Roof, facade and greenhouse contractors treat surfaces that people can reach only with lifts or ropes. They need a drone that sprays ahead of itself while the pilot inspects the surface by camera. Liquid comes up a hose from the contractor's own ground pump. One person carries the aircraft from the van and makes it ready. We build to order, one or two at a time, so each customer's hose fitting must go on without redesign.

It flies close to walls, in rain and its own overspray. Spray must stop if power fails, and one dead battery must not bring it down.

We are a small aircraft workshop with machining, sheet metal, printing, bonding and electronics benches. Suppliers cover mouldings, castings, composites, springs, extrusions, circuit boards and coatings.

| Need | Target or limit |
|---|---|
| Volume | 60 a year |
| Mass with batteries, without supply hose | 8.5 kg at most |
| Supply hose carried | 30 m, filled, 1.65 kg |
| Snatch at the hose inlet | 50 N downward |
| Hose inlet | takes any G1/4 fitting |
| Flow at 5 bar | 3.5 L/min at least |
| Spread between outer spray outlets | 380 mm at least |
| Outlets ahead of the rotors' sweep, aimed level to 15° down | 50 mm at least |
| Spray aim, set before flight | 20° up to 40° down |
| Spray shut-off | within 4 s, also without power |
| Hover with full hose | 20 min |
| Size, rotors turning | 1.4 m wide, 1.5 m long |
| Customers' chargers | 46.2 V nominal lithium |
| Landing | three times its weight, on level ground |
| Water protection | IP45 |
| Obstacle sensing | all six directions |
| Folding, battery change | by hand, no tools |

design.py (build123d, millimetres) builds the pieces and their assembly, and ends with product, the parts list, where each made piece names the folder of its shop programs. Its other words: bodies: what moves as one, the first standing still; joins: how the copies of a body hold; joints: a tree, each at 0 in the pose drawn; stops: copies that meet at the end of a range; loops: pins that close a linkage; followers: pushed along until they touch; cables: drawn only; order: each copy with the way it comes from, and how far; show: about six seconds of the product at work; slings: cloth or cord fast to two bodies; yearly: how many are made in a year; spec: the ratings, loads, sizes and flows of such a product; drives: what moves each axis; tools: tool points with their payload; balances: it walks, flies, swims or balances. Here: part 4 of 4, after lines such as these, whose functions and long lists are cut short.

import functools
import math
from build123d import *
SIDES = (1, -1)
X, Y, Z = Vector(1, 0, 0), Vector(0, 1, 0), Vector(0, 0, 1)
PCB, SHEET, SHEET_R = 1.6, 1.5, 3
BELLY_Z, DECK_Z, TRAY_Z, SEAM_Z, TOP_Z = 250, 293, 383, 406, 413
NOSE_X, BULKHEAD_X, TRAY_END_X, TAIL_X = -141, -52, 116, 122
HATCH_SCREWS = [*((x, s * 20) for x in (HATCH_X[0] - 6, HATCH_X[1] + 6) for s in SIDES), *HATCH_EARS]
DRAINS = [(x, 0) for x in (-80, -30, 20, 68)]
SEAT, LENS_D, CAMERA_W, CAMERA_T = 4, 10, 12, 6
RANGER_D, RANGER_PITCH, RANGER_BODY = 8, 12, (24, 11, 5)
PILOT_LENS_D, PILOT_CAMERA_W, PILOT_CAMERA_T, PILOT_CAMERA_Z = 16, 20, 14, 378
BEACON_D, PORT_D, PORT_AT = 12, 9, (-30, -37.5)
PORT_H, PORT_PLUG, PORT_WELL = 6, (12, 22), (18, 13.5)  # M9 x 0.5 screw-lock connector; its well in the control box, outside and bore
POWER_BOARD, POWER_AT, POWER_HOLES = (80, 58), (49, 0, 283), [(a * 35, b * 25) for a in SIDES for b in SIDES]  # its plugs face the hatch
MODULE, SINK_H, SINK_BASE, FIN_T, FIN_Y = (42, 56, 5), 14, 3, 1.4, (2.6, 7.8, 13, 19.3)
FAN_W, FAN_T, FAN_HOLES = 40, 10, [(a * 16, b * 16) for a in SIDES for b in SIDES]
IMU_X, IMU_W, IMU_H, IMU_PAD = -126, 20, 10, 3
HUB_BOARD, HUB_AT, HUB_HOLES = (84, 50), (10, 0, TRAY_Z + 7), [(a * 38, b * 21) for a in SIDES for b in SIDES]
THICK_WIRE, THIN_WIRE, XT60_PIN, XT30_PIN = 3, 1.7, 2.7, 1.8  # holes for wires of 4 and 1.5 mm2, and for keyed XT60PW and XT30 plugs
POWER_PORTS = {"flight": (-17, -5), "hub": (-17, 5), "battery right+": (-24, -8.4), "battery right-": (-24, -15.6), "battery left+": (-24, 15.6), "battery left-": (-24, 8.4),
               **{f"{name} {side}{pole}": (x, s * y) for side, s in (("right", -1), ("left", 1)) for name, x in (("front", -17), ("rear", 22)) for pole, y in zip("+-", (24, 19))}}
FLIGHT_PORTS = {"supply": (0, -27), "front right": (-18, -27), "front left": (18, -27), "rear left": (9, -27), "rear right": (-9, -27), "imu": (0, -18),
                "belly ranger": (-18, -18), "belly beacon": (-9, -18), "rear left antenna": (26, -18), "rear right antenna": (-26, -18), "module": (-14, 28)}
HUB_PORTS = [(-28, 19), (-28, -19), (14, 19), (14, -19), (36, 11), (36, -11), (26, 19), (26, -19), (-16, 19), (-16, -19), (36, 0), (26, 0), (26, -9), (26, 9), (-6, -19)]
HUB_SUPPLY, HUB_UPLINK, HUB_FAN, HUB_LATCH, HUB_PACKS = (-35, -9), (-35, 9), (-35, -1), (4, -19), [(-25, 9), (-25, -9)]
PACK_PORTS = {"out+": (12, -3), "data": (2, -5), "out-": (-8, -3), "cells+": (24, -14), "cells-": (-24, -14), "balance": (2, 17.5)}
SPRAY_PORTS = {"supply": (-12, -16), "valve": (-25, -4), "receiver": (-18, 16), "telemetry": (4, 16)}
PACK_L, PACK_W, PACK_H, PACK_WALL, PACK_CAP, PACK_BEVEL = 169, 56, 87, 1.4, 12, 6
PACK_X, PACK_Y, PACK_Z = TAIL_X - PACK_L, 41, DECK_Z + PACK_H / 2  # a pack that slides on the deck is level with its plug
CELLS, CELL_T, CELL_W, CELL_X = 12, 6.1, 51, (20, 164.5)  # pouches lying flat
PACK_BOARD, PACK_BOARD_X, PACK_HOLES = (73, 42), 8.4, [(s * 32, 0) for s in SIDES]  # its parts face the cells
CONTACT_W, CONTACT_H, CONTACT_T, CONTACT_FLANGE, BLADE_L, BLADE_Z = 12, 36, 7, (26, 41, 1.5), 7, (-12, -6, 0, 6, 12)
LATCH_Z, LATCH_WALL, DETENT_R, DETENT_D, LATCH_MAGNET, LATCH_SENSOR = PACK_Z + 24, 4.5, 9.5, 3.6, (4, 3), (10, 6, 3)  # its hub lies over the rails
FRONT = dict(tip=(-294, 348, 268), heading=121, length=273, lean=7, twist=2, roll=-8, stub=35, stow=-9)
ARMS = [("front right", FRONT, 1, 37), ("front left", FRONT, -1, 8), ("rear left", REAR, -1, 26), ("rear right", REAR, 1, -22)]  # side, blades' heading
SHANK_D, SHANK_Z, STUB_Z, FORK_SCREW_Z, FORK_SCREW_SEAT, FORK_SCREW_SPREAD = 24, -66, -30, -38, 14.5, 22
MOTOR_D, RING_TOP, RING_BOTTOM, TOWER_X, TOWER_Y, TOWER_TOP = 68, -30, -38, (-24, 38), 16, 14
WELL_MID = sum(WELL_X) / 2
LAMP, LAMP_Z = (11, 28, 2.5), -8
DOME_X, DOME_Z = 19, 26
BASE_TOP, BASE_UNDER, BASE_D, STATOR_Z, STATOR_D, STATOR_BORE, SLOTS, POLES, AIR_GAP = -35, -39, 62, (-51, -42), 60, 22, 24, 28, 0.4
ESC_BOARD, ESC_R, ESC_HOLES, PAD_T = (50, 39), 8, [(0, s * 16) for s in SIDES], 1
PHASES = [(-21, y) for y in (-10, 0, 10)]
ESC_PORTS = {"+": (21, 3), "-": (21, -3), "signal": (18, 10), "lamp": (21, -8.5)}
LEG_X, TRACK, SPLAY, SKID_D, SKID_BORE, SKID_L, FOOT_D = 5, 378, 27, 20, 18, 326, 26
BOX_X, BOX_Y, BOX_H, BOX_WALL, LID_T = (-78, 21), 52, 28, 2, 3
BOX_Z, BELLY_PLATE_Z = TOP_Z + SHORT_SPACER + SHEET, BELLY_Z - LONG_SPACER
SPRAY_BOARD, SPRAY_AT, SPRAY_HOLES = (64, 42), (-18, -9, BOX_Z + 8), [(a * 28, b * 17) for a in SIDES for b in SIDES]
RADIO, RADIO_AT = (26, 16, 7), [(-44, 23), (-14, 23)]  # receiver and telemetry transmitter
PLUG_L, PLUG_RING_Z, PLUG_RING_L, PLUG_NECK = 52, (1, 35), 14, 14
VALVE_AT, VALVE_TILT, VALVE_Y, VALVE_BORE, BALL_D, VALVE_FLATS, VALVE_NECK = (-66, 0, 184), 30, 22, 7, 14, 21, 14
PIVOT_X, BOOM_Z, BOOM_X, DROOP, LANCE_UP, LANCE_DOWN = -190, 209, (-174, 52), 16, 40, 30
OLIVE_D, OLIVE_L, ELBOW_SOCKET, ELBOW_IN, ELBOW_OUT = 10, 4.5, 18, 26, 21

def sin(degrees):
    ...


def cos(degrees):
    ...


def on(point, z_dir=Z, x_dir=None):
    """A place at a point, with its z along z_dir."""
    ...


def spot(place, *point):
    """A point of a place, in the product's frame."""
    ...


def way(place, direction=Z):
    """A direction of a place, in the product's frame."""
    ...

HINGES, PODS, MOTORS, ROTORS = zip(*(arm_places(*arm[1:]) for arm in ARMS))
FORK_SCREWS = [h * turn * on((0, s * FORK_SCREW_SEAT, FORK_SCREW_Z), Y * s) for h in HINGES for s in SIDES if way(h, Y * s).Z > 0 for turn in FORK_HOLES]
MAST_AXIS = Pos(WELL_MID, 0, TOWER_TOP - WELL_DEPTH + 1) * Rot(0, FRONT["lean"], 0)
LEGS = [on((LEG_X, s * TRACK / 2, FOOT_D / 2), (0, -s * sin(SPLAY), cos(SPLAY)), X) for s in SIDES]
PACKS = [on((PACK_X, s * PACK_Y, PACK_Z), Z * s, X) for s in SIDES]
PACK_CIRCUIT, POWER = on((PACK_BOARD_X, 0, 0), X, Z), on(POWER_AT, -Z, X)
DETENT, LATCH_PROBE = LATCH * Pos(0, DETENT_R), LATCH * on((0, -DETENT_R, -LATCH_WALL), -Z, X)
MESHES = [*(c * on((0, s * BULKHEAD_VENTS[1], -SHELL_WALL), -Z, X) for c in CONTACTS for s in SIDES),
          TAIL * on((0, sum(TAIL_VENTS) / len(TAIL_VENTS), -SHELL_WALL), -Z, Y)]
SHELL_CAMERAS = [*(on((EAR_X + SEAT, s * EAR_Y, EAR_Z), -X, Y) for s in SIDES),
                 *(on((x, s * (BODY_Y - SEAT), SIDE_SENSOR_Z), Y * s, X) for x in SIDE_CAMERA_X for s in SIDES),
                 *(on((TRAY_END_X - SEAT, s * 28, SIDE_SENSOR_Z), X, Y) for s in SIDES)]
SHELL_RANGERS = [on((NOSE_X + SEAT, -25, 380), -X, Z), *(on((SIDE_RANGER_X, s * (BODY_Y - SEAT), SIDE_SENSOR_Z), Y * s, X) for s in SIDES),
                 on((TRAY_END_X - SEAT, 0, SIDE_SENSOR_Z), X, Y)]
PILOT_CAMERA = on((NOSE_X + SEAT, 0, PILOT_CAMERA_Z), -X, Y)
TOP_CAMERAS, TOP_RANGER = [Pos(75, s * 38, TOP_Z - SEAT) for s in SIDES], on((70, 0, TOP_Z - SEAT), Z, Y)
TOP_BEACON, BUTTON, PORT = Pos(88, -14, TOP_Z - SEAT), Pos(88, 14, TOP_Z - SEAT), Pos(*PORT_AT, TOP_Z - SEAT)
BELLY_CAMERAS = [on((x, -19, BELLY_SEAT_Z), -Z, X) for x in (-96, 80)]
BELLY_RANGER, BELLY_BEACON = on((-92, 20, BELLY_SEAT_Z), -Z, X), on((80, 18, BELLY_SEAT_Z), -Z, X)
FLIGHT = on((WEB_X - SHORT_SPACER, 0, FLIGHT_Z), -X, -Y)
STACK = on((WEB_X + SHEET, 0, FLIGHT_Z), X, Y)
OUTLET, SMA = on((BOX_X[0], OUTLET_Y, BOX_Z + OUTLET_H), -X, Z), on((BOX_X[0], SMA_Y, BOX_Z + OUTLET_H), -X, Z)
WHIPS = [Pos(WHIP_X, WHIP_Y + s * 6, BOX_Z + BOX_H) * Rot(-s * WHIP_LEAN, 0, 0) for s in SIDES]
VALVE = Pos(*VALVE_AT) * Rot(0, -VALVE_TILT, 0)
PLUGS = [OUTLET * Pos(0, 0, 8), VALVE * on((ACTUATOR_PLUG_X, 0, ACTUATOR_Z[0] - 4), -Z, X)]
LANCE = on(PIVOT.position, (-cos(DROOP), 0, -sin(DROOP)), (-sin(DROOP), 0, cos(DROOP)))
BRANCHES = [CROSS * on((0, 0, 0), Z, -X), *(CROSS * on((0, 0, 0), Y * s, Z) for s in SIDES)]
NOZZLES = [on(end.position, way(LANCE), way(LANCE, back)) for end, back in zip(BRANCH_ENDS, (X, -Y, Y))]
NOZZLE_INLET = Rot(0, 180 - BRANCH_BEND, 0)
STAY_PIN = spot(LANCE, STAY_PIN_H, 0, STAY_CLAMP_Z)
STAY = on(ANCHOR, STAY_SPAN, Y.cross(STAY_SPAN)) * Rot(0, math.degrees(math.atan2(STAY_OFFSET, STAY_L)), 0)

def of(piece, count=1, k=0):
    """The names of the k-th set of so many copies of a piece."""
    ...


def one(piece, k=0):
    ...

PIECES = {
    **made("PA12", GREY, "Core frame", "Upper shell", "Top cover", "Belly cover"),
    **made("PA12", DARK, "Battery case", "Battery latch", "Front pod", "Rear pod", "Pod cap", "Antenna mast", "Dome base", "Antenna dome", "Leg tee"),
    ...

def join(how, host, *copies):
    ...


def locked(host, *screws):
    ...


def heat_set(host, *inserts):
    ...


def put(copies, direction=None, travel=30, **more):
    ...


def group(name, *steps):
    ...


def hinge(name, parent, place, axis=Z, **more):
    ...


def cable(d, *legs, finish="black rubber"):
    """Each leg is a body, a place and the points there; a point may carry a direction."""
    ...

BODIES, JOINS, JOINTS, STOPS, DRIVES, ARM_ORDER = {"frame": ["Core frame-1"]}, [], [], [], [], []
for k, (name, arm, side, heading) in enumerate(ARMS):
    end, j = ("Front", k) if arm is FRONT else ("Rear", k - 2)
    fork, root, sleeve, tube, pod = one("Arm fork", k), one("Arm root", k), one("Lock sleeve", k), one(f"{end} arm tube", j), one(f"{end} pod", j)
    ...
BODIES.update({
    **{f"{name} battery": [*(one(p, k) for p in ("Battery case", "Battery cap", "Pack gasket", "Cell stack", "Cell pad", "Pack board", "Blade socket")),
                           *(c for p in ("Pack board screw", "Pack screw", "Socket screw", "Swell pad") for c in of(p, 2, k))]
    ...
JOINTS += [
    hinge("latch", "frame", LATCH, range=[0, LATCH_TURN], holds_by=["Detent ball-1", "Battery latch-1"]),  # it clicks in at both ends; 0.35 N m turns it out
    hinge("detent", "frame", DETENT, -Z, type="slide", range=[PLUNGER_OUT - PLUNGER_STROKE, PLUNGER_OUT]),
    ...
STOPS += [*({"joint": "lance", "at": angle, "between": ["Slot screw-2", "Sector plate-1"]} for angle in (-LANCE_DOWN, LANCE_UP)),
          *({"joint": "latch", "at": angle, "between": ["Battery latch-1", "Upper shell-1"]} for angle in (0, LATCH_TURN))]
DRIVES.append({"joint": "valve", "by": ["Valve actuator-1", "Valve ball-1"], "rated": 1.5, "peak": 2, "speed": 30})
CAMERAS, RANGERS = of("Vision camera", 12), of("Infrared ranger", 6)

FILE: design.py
JOINS += [
    *heat_set("Core frame-1", *of("Belly insert", 4), *of("Nose insert", 2)), *heat_set("Top cover-1", *of("Top insert", 4)), *heat_set("Upper shell-1", "Latch insert-1", "Detent insert-1"),
    *heat_set("Lance root-1", *of("Pivot insert", 2), *of("Slot insert", 4)),
    *join("glue", "Upper shell-1", *CAMERAS[:8], *RANGERS[:4], "Pilot camera-1", "Latch sensor-1", "Cover gasket-1", *of("Contact gasket", 2), *of("Vent mesh", len(MESHES))),
    *join("glue", "Core frame-1", "Shell gasket-1", "Hatch gasket-1"), *join("glue", "Battery latch-1", "Latch magnet-1"), *locked("Detent insert-1", "Detent body-1"),
    *join("glue", "Top cover-1", *CAMERAS[8:10], RANGERS[4], "Beacon-1", "Power button-1", "Accessory port-1", "Port gasket-1"),
    *join("glue", "Belly cover-1", *CAMERAS[10:], RANGERS[5], "Beacon-2", *of("Drain mesh", len(DRAINS))), *join("glue", "IMU pad-1", "Core frame-1", "Inertial unit-1"),
    *join("glue", "Control box-1", "Receiver-1", "Telemetry transmitter-1", "Telemetry antenna-1", "Lid gasket-1"), *join("glue", "Box lid-1", *of("Whip antenna", 2)),
    *join("glue", "Boom tube-1", "Boom head-1"), *join("clamp", "Boom tube-1", *of("Boom saddle", 3), *of("Boom cap", 3), *of("Valve cradle", 2)),
    *join("press", "Feed hose-1", "Outlet elbow-1"),  # held by the fitting's collet
    *join("press", "Feed hose-1", "Lance neck-1"), *join("crimp", "Feed hose-1", "Hose clip-1"), *join("press", "Boom tube-1", *of("Hose grommet", 2)), *join("press", "Lance tube-1", "Hose grommet-3"),
    *join("glue", "Lance tube-1", "Lance root-1", "Lance adapter-1"), *join("clamp", "Lance tube-1", "Stay clamp-1"),
    *join("glue", "Stay eye-1", "Stay rod-1"),
    *locked("Latch insert-1", "Latch screw-1"), *(j for k in range(2) for j in locked(one("Pivot insert", k), one("Pivot screw", k))),
    *(j for k in range(3) for j in locked(one("Boom saddle", k), *of("Boom screw", 2, k), *of("Saddle screw", 2, k))),
]

LEG_ORDER, PACK_ORDER, BRANCH_ORDER = [], [], []
for k, leg in enumerate(LEGS):
    strut, tee, skid, caps = one("Leg strut", k), one("Leg tee", k), one("Skid", k), of("Skid cap", 2, k)
    JOINS += [*join("glue", "Core frame-1", one("Leg socket", k)), *join("press", one("Leg socket", k), one("Leg pin", k)), *join("glue", strut, one("Leg ferrule", k), tee),
              *join("glue", tee, skid), *join("press", skid, *caps),
              *join("glue", one("Battery case", k), one("Cell pad", k), *of("Swell pad", 2, k)), *join("glue", one("Battery cap", k), one("Pack gasket", k))]
    LEG_ORDER += [group(f"leg {k + 1}", put(tee), put(skid, X, 200), put(strut, way(leg), 50),
                        put(caps[0], X), put(caps[1], -X), put(one("Leg collar", k), way(leg), 50), put(one("Leg ferrule", k), way(leg), 50)),
                  put(f"@leg {k + 1}", -way(leg), 50), put(one("Collar screw", k), X, 10)]
    # The cells' leads are soldered and plugged to the board in the open; then the head is folded onto the stack, and the case slid over
    PACK_ORDER += [group(f"battery case {k + 1}", put(one("Battery case", k)), put(one("Cell pad", k), -X, PACK_L),
                         *(put(copy, path=[list(way(PACKS[k]) * -8 * s), [-PACK_L, 0, 0]]) for copy, s in zip(of("Swell pad", 2, k), SIDES))),
                   group(f"battery {k + 1}", put(one("Battery cap", k)), put(one("Pack gasket", k), X), put(one("Blade socket", k), -X), put(of("Socket screw", 2, k), -X), put(one("Pack board", k), X),
                         put(of("Pack board screw", 2, k), X), put(one("Cell stack", k), X), put(f"@battery case {k + 1}", X, PACK_L), put(of("Pack screw", 2, k), -X)),
                   put(f"@battery {k + 1}", X, PACK_L + 10)]
for k, tube in enumerate(("Centre branch-1", "Side branch-1", "Side branch-2")):
    out, back, ahead = way(BRANCHES[k]), way(NOZZLES[k] * NOZZLE_INLET), way(LANCE)
    JOINS += join("crimp", tube, one("Olive", k), one("Olive", k + 3))  # nut and cone close each olive on the tube
    BODIES[f"nozzle {k + 1}"] = [one(p, k) for p in ("Nozzle elbow", "Nozzle nut", "Nozzle seal", "Swirl strainer", "Nozzle cap")]
    JOINTS.append(hinge(f"nozzle {k + 1}", "lance", NOZZLES[k] * NOZZLE_INLET * Pos(0, 0, ELBOW_IN), after={"lance": DROOP}, holds_by=[one("Olive", k + 3), one("Nozzle nut", k)]))
    BRANCH_ORDER += [group(f"branch {k + 1}", put(tube), put(one("Gland nut", k), -out), put(one("Olive", k), -out), put(one("Nozzle nut", k), -back), put(one("Olive", k + 3), -back),
                           put(one("Nozzle elbow", k), -back), put(one("Nozzle seal", k), ahead), put(one("Swirl strainer", k), ahead), put(one("Nozzle cap", k), ahead)),
                     put(f"@branch {k + 1}", out)]


def from_both_flanks(piece, count):
    return [put(of(piece, count, k), Y * s, 15) for k, s in enumerate(SIDES)]


AHEAD = way(LANCE)
ORDER = [
    put("Core frame-1"), put(of("Belly insert", 4), -Z), put(of("Nose insert", 2), -X),
    *(step for k, leg in enumerate(LEGS) for step in (put(one("Leg socket", k), -way(leg), 40), put(one("Leg pin", k), way(leg, Y * SIDES[k]), 45))),
    group("avionics", put("Avionics bracket-1"), put("Vision module-1", X), put("Heat sink-1", X), put(["Fan frame-1", "Fan rotor-1"], X), put(of("Fan screw", 4), X, 40), put(of("Fan nut", 4), -X),
          put(of("Short spacer", 4), -X), put("Flight board-1", -X), put(of("Flight board screw", 4), -X), put(of("Flight board nut", 4), X)),

    put("@avionics", Z), put(of("Bracket screw", 2), Z, 10), put("IMU pad-1", Z), put("Inertial unit-1", Z),
    # The arms' leads, the supply and the belly sensors' leads are plugged into flight board and vision module while these stand free on the deck
    *ARM_ORDER,
    *(put(f"@{arm[0]} arm", way(place), 45) for arm, place in zip(ARMS, HINGES)), *(put(copy, way(place), 10) for copy, place in zip(of("Fork screw", 8), FORK_SCREWS)),
    group("shell", put("Upper shell-1"), put(["Latch insert-1", "Detent insert-1"], X), put(["Detent body-1", "Detent ball-1"], X), put("Latch sensor-1", path=[[-8, 0, 0], [0, 0, -70]]),
          *(put(copy, path=[[-20, 0, 0], [0, 0, -100]]) for copy in of("Vent mesh", len(MESHES))),
          *(put(copy, path=[[18, 0, 0], [0, -20 * s, 0], [0, 0, 50]]) for copy, s in zip(CAMERAS, SIDES)),
          *(put(copy, path=[list(-way(p) * 5), [0, 0, 50]]) for copy, p in zip([*CAMERAS[2:8], *RANGERS[:4], "Pilot camera-1"], [*SHELL_CAMERAS[2:], *SHELL_RANGERS, PILOT_CAMERA])),
          put(of("Blade plug", 2), X), put(of("Plug screw", 4), X), put(of("Contact gasket", 2), X), put("Hub board-1", Z), put(of("Hub board screw", 4), Z), put("Cover gasket-1", Z)),
    put("Shell gasket-1", Z, 100), put("@shell", Z, 100), put(of("Shell screw", 4), Z, 130), put("Shell screw-5", -Z, 60),
    # The power board's plugs are reached through the hatch, the hub board's through the open top
    put("Power board-1", -Z, 45), put(of("Power board screw", 4), -Z, 45),
    group("top cover", put("Top cover-1"), put(of("Top insert", 4), Z), put([*CAMERAS[8:10], RANGERS[4], "Beacon-1", "Power button-1", "Accessory port-1"], -Z), put("Port gasket-1", Z)),
    put("@top cover", Z), put(of("Cover screw", 6), Z),
    group("belly cover", put("Belly cover-1"), put([*CAMERAS[10:], RANGERS[5], "Beacon-2"], Z), put(of("Drain mesh", len(DRAINS)), Z)), put("Hatch gasket-1", -Z), put("@belly cover", -Z), put(of("Hatch screw", len(HATCH_SCREWS)), -Z),
    *LEG_ORDER,
    group("lance tube", put("Lance tube-1"), put("Hose grommet-3", -AHEAD)),
    group("lance", put("Lance root-1"), *from_both_flanks("Pivot insert", 1), *from_both_flanks("Slot insert", 2), put("@lance tube", AHEAD, 70),
          put("Stay clamp-1", AHEAD, 40), put("Pinch screw-1", -Y), put("Pinch nut-1", Y), put("Lance adapter-1", AHEAD)),
    group("boom", put("Boom tube-1"), put("Hose grommet-1", X), put("Hose grommet-2", -X), put("Boom head-1", -X), put("@lance", AHEAD, 70),
          *from_both_flanks("Pivot washer", 1), *from_both_flanks("Slot washer", 2), *from_both_flanks("Sector plate", 1),
          *from_both_flanks("Sector screw", 2), *from_both_flanks("Pivot screw", 1), *from_both_flanks("Slot screw", 2)),
    group("sprayer", put("Belly plate-1"), put(of("Boom saddle", 3), -Z), put(of("Saddle screw", 6), Z), put("@boom", -Z, 100), put(of("Boom cap", 3), -Z), put(of("Boom screw", 6), -Z),
          put("Valve cradle-1", Y, 20), put(["Valve body-1", "Valve ball-1", "Valve actuator-1"], -Y, 60), put("Valve cradle-2", -Y, 25), put(of("Cradle screw", 4), -Y, 36), put(of("Cradle nut", 4), Y, 10),
          put("Hose coupling-1", -Y), put("Outlet elbow-1", Y), put("Feed hose-1", in_place="threaded"),  # it is drawn out of the lance to crimp the clip
          put("Hose clip-1", AHEAD), put("Lance neck-1", AHEAD), put("Lance nut-1", AHEAD, 65), put("Head coupling-1", AHEAD), put("Stem seal-1", AHEAD),
          put("Head stem-1", AHEAD), put("Stem seal-2", AHEAD), put("Cross-1", AHEAD), *BRANCH_ORDER),
    put(of("Long spacer", 4), -Z), put("@sprayer", -Z), put(of("Belly screw", 4), -Z, 22),
    put("Stay bracket-1", -X, 10), put(of("Stay bracket screw", 2), -X, 15),
    group("stay", put("Stay eye-1"), put("Stay rod-1", way(STAY)), put("Stay swivel-1", way(STAY), 40), put("Swivel screw-1", way(STAY, X))),
    put("@stay", Z), put(of("Stay bolt", 2), -Y, 21), put(of("Stay nut", 2), Y, 8),
    put(of("Short spacer", 4, 1), Z), put("Top plate-1", Z),
    group("control box", put("Control box-1"), put("Panel socket-1", -X), put("Panel nut-1", path=[[12, 0, 0], [0, 0, 30]]), put(["Telemetry antenna-1", "Telemetry radome-1"], -X),
          put(["Receiver-1", "Telemetry transmitter-1", "Spray board-1"], Z), put(of("Spray board screw", 4), Z), put("Lid gasket-1", Z)),
    put("@control box", Z), put(of("Box screw", 4), Z, 45), put("Accessory plug-1", Z, 45),
    group("lid", put("Box lid-1"), *(put(copy, way(p)) for copy, p in zip(of("Whip antenna", 2), WHIPS))),
    put("@lid", Z), put(of("Lid screw", 4), Z, 10),
    *(put([one("Plug body", k), *of("Plug ring", 2, k)], way(p), 15) for k, p in enumerate(PLUGS)),
    *PACK_ORDER, group("latch", put("Battery latch-1"), put("Latch magnet-1", -X)), put("@latch", X), put("Latch washer-1", X), put("Latch screw-1", X),
]

# Rails. 46 V (52.8 V full), 76 A peak: cell stacks, 4 mm2 flat braids, pack boards (60 A fuse, charge and discharge switches, monitor, thermistor), blade contacts,
# 4 mm2 leads, XT60 plugs, power board
#   24 V, 0.63 A of 1 A: power board to flight board and vision module.
# 24 V for the accessory port alone, 0.2 A of 1 A: its own fused, current-limited converter on the power board, by way of the hub board
#   12 V, 0.45 A of 1 A: power board to hub board and fan. 3.3 V: converters on the flight (0.75 A) and hub (0.6 and 0.4 A) boards. 5 V: converter on the spray board.
# Rotors: an XT30 plug, a 1.5 mm2 pair (6 A in hover, 19 A peak) and a command lead through each arm to its speed controller, which limits current and temperature;
#   three phase leads; its lamp. No encoders or brakes. The flight board stops the drives.
# Power button: it puts the packs' unswitched plus on their data contacts, which boots the pack boards or, when they run, opens their switches.
# Sensors: front ones, belly cameras and link antennas on the vision module; side, rear and top ones, latch sensor, fan and button on the hub board,
#   with two USB uplinks for its eight cameras; belly ranger, inertial unit and positioning antennas (fed through their coax) on the flight board, which has the compass.
# Valve: accessory port (24 V), its plug, spray board's fuse and switch, panel socket, cable down the nose, actuator (0.13 A).
RED, WORLD, COIL_R, COIL_PITCH = "red rubber", Pos(), 5.5, 48
HUB, SPRAY = Pos(*HUB_AT), Pos(*SPRAY_AT)
LOOM_Z = 264  # through the bulkhead's window, under the power board's parts


def leave(port, rise=0):
    """A lead's start on a board; with a rise, also a point straight over it."""
    return [(*port, PCB, Z), *([(*port, PCB + rise, Z)] if rise else [])]


def land(port):
    return (*port, PCB, -Z)


def service_loop(x, y, z, radius, heading=180):
    """One level turn of slack, so that a cover can be held off while it is plugged."""
    centre = Vector(x, y, z) + Vector(-sin(heading), cos(heading), 0) * radius
    return [(*(centre + Vector(sin(heading + a), -cos(heading + a), 0) * radius + Z * a / 240), Vector(cos(heading + a), sin(heading + a), 0)) for a in range(0, 361, 90)]


CABLES = []
for k, (name, arm, side, _) in enumerate(ARMS):
    limb, esc, front = f"{name} arm", MOTORS[k] * Pos(0, 0, BASE_TOP + PAD_T), arm is FRONT
    level = on(HINGES[k].position, Z, way(HINGES[k]))

    def along_arm(y, z):
        """Through stub, fork, hinge, root and tube. Three loose turns in the tube hold 33 mm of slack; the fold takes 21."""
        coil = [(76 + COIL_PITCH * a / 360, y + COIL_R * cos(a), z + COIL_R * sin(a), Vector(COIL_PITCH / math.tau, -COIL_R * sin(a), COIL_R * cos(a)).normalized()) for a in range(0, 1081, 90)]
        return (("frame", level, (SHANK_Z - 12, y, z, X), (-14, y, z, X)),
                (limb, level, (22, y, z, X), (52, y, z, X), *coil, (arm["length"] - 19, y, z, X), (arm["length"] + 2, y, z, X)))

    for pole, y, finish in (("+", 1.5, RED), ("-", -1.5, "black rubber")):
        port = POWER_PORTS[name + pole]
        x, lane = POWER_AT[0] + port[0], -port[1] - 2 * side
        run = [(x - 10, lane, LOOM_Z - 3, -X), (LEG_X, lane, LOOM_Z - 1, -X), (-85, lane, LOOM_Z + 2, -X)] if front else [(x + 9, lane, LOOM_Z - 2, X)]
        CABLES.append(cable(2.4, ("frame", POWER, *leave(port, 11)), ("frame", WORLD, *run), *along_arm(y, -1),
                            (limb, esc, (*ESC_PORTS[pole], 14, -Z), land(ESC_PORTS[pole])), finish=finish))
    aft = lambda y: [] if front else [(-95, y, 274, X), (-20, y, LOOM_Z, X), (72, y, LOOM_Z + 3, X)]
    y = -FLIGHT_PORTS[name][0]
    CABLES.append(cable(1.4, ("frame", FLIGHT, *leave(FLIGHT_PORTS[name])), ("frame", WORLD, (-111, y, 305, -Z), (-109, y, 288, -Z), *aft(y)), *along_arm(1.5, 2),
                        (limb, esc, (18, 8, 14, -Z), land(ESC_PORTS["signal"])), finish="white rubber"))
    if front:
        CABLES.append(cable(1.2, ("frame", STACK, (side * 5, -MODULE[1] / 2, 2.5, -Y)), ("frame", WORLD, (-78, side * 5, 302, X), (-65, side * 5, 291, -Z), (-78, side * 7, 283, -X), (-98, side * 16, 276)),
                            *along_arm(-1.5, 2), (limb, MOTORS[k] * MAST_AXIS, (-7, 0, -7, X), (0, 0, 0, Z))))
    else:
        CABLES.append(cable(1.2, ("frame", FLIGHT, *leave(FLIGHT_PORTS[f"{name} antenna"])), ("frame", WORLD, (-111, side * 25, 313, -Z), (-109, side * 21, 290, -Z), *aft(side * 6)),
                            *along_arm(-1.5, 2), (limb, MOTORS[k], (12, 0, -1, X), (WELL_MID, 0, 9, Z), (WELL_MID, 0, DOME_Z, Z))))
    CABLES += [cable(1.8, (limb, esc, (*p, 0, -Z)), (limb, MOTORS[k], (*p, STATOR_Z[1] + 1.8, -Z)), finish=f"{colour} rubber") for p, colour in zip(PHASES, ("red", "yellow", "black"))]
    CABLES.append(cable(1.2, (limb, esc, *leave(ESC_PORTS["lamp"], 6)), (limb, MOTORS[k], (TOWER_X[1] - 6, 0, LAMP_Z, X), (TOWER_X[1] - 2, 0, LAMP_Z, X))))

for name, side, pack in zip(("right", "left"), SIDES, PACKS):
    for pole, y, finish in (("+", -3, RED), ("-", 3, "black rubber")):
        port = POWER_PORTS[f"battery {name}{pole}"]
        CABLES.append(cable(4, ("frame", WORLD, (BULKHEAD_X - 5.5, side * PACK_Y + y, PACK_Z - CONTACT_H / 2, (-0.3, 0, -1)), (-63, side * 33 + y, DECK_Z, (0, -0.3 * side, -1)),
                                (-42, side * 22 + y, 272, (1, -0.4 * side, 0)), (-10, -port[1], 277, X)), ("frame", POWER, (port[0] - 12, port[1], 6, X), (*port, PCB, (0.8, 0, -0.6))), finish=finish))
    CABLES.append(cable(1, ("frame", WORLD, (BULKHEAD_X - 5.5, side * PACK_Y, PACK_Z + CONTACT_H / 2, Z), (-58, side * 30, 385, Z), (-44, side * 14, 400, X)), ("frame", HUB, land(HUB_PACKS[side < 0]))))
    gap = CELL_X[0] - PACK_BOARD_X
    for port, (u, v) in PACK_PORTS.items():
        finish, across, aside = RED if port[-1] == "+" else "black rubber", -math.copysign(1, v), math.copysign(1, u)
        if port.startswith(("cells", "balance")):  # 70 mm long, in a loop between board and cells
            loop = [(u, v + 6 * across, 6.5, Y * across), (u, v + 22 * across, 6.5, Y * across), (u + 5 * aside, v + 27 * across, 6.5, X * aside),
                    (u + 10 * aside, v + 22 * across, 6.5, -Y * across), (u + 10 * aside, v + 6 * across, 6.5, -Y * across), (u + 10 * aside, v, gap, Z)]
            CABLES.append(cable(1.5 if port[-1] in "+-" else 1, (f"{name} battery", pack * PACK_CIRCUIT, *leave((u, v)), *loop), finish=finish))
        else:  # the socket's tails, soldered from the board's open side
            CABLES.append(cable(THICK_WIRE if port[-1] in "+-" else 1, (f"{name} battery", pack * PACK_CIRCUIT, (u, v, CONTACT_T - PACK_BOARD_X), (u, v, 0)), finish=finish))

HUB_SENSORS = [*((p, CAMERA_T) for p in SHELL_CAMERAS[2:] + TOP_CAMERAS), *((p, RANGER_BODY[2]) for p in [*SHELL_RANGERS[1:], TOP_RANGER]), (TOP_BEACON, 3), (BUTTON, 3), (PORT, CAMERA_T)]
for (place, depth), port in zip(HUB_SENSORS, HUB_PORTS):
    back, over_port = spot(place, 0, 0, -depth - 5), spot(HUB, *port, PCB + 5)
    run = (over_port - back).normalized()
    start = service_loop(*tuple(back + run * 7)[:2], HUB_AT[2] + 7, 5, math.degrees(math.atan2(run.Y, run.X))) if way(place).Z > 0.5 else [(*(back + run * 5), run)]
    CABLES.append(cable(0.8, ("frame", place, (0, 0, -depth, -Z)), ("frame", WORLD, *start, (*(over_port - run * 5), run)), ("frame", HUB, land(port)), finish="orange plastic"))

MODULE_TOP = lambda y: ("frame", STACK, (y, MODULE[1] / 2, 2.5, -Y))
for place, depth, y in ((SHELL_CAMERAS[0], CAMERA_T, 18), (SHELL_CAMERAS[1], CAMERA_T, -18), (SHELL_RANGERS[0], RANGER_BODY[2], -12), (PILOT_CAMERA, PILOT_CAMERA_T, 0)):
    CABLES.append(cable(0.8, ("frame", place, (0, 0, -depth, -Z)), ("frame", WORLD, (-99, y, 381, X)), MODULE_TOP(y), finish="orange plastic"))
for place, depth, y, port in ((BELLY_CAMERAS[0], CAMERA_T, -16, None), (BELLY_CAMERAS[1], CAMERA_T, -12, None), (BELLY_RANGER, RANGER_BODY[2], 23, "belly ranger"), (BELLY_BEACON, 3, 12, "belly beacon")):
    x, y0 = place.position.X, place.position.Y
    run = [*service_loop(x - 22, y / 2 + 8, 259, 8), (LEG_X, y, LOOM_Z - 2, -X), (-45, y, LOOM_Z - 2, -X)] if x > 0 else service_loop(x + 8, y0 / 2 - 8, 260, 8, 0)
    if port:
        end = (("frame", WORLD, (-100, y, 270, -X), (-112, y, 286, Z), (-112, y, 312, Z)), ("frame", FLIGHT, land(FLIGHT_PORTS[port])))
    else:
        end = (("frame", WORLD, (-64, y, 288, Z), (-78, y, 302, -X)), ("frame", STACK, (y, -MODULE[1] / 2, 2.5, Y)))
    CABLES.append(cable(0.8, ("frame", place, (0, 0, -depth, -Z)), ("frame", WORLD, *run), *end, finish="orange plastic"))

RADIO_TOP = BOX_Z + BOX_WALL + RADIO[2]
CABLES += [
    cable(1.8, ("frame", POWER, *leave(POWER_PORTS["flight"], 6)), ("frame", WORLD, (20, 2, LOOM_Z + 3, -X), (-95, 1, 274, -X), (-111, 0, 290, Z), (-112, 0, 304, Z)), ("frame", FLIGHT, land(FLIGHT_PORTS["supply"]))),
    cable(1.8, ("frame", POWER, *leave(POWER_PORTS["hub"], 6)), ("frame", WORLD, (20, -2, LOOM_Z + 3, -X), (-42, -2, 272, -X), (-59, 0, 289, Z), (-59, -8, 386, Z), (-44, -8, 402, X)), ("frame", HUB, land(HUB_SUPPLY))),
    cable(1, ("frame", LATCH_PROBE, (0, 0, LATCH_SENSOR[2], Z)), ("frame", WORLD, (-45, -4, 366, -X), (-58, -4, 380, Z), (-46, -14, 398, X), (4, -17, 398, X)), ("frame", HUB, land(HUB_LATCH))),
    cable(1, ("frame", FLIGHT, *leave(FLIGHT_PORTS["imu"])), ("frame", WORLD, (IMU_X + 4, 0, DECK_Z + IMU_PAD + IMU_H, -Z))),
    cable(1.2, ("frame", FLIGHT, *leave(FLIGHT_PORTS["module"])), ("frame", WORLD, (-110, 14, 373, Z), (-101, 13, 380, X)), MODULE_TOP(12)),
    cable(1, ("frame", HUB, *leave(HUB_UPLINK)), ("frame", WORLD, (-34, 8, 399, -X), (-70, 7, 395, -X)), MODULE_TOP(6)),
    cable(1.2, ("frame", HUB, *leave(HUB_FAN)), ("frame", WORLD, (-34, 0, 399, -X), (-56, 0, 397, -X)), ("frame", STACK, (0, FAN_W / 2, MODULE[2] + SINK_H + FAN_T / 2, -Y))),
    cable(1.6, ("frame", WORLD, (*PORT_AT, TOP_Z + PORT_PLUG[1], Z), *service_loop(PORT_AT[0], PORT_AT[1] + 6, SPRAY_AT[2] + 12, 6, 90)), ("frame", SPRAY, land(SPRAY_PORTS["supply"]))),
    cable(1.6, ("frame", SPRAY, *leave(SPRAY_PORTS["valve"]), (-32, -4, 8, -X)), ("frame", OUTLET, (0, 0, -11, Z))),
    *(cable(0.9, ("frame", SPRAY, *leave((x + u, y)), (x + u, 23, 9, Y)), ("frame", WORLD, (SPRAY_AT[0] + x + u, 21, RADIO_TOP, -Z)), finish=finish)
      for x, y in (SPRAY_PORTS["receiver"], SPRAY_PORTS["telemetry"]) for u, finish in ((-0.5, RED), (0.5, "black rubber"))),
    *(cable(1.2, ("frame", whip, (0, 0, 2.5, -Z), (0, 0, -3, -Z)), ("frame", WORLD, (-62, 25 + s, 439, X), (-54, 24 + s, RADIO_TOP, -Z))) for whip, s in zip(WHIPS, SIDES)),
    cable(1.2, ("frame", SMA, (0, 0, -7, -Z)), ("frame", WORLD, (-24, 30, 439, X), (-10, 28, RADIO_TOP, -Z))),
    cable(4, ("frame", PLUGS[0], (0, 0, PLUG_L, Z)),
          ("frame", WORLD, (-167, -13, 400, -Z), (-163, -13, 310), (-154, -14, 263), (-132, -17, 238), (-112, -20, 196), (-98, -8, 160), (-50, 14, 100),
           (-12, 22, 63, (0.65, 0, -0.75)), (4, 11, 57, (0.5, -0.8, 0.3))),
          ("frame", PLUGS[1], (0, 0, PLUG_L, -Z))),
]

product = {
    "name": "Spraying quadcopter",
    "yearly": 60,
    "pieces": PIECES,
    "bodies": BODIES,
    "joins": JOINS,
    "joints": JOINTS,
    "stops": STOPS,
    "loops": [{"between": ["swivel", "lance"], "at": STAY_PIN, "axis": Y}],
    "followers": [{"joint": "detent", "between": ["Detent ball-1", "Battery latch-1"], "toward": -1}],
    "slings": [["Feed hose-1", "frame", "lance"]],  # a hose that bends with the lance and is never taut
    "drives": DRIVES,
    "tools": [{"on": "Hose coupling-1", "at": spot(VALVE, 0, -VALVE_Y - 15, 0), "payload_kg": 1.65}],  # 30 m of filled hose
    "balances": True,
    "cables": CABLES,
    "order": ORDER,
    "show": [{"move": {"lance": DROOP}, "seconds": 1},
             *({"move": {"valve": valve, **{f"{arm[0]} rotor": (-1) ** k * 360 * turns for k, arm in enumerate(ARMS)}}, "seconds": seconds, "steady": True}
               for turns, valve, seconds in ((1, 0, 1), (7, 90, 3), (9, 90, 1)))],
    "spec": {"grams": 7350,
             "volts": 46.2,
             "mates": [["Valve body-1", "G1/4"]],
             "loads": [*({"on": one("Motor base", k), "newtons": 49, "way": way(MOTORS[k])} for k in (0, 2)),  # peak thrust; the other two arms mirror these
                       {"on": "Hose coupling-1", "newtons": 50, "way": -Z}],  # three times the hanging hose
             "flows": [{"of": "water", "bar": 5, "in": spot(VALVE, 0, -VALVE_Y - 16, 0), "out": spot(nozzle, 0, 0, 28), "open": {"valve": 90}, "shut": {"valve": 0}, "bore": 1.2} for nozzle in NOZZLES]},
}
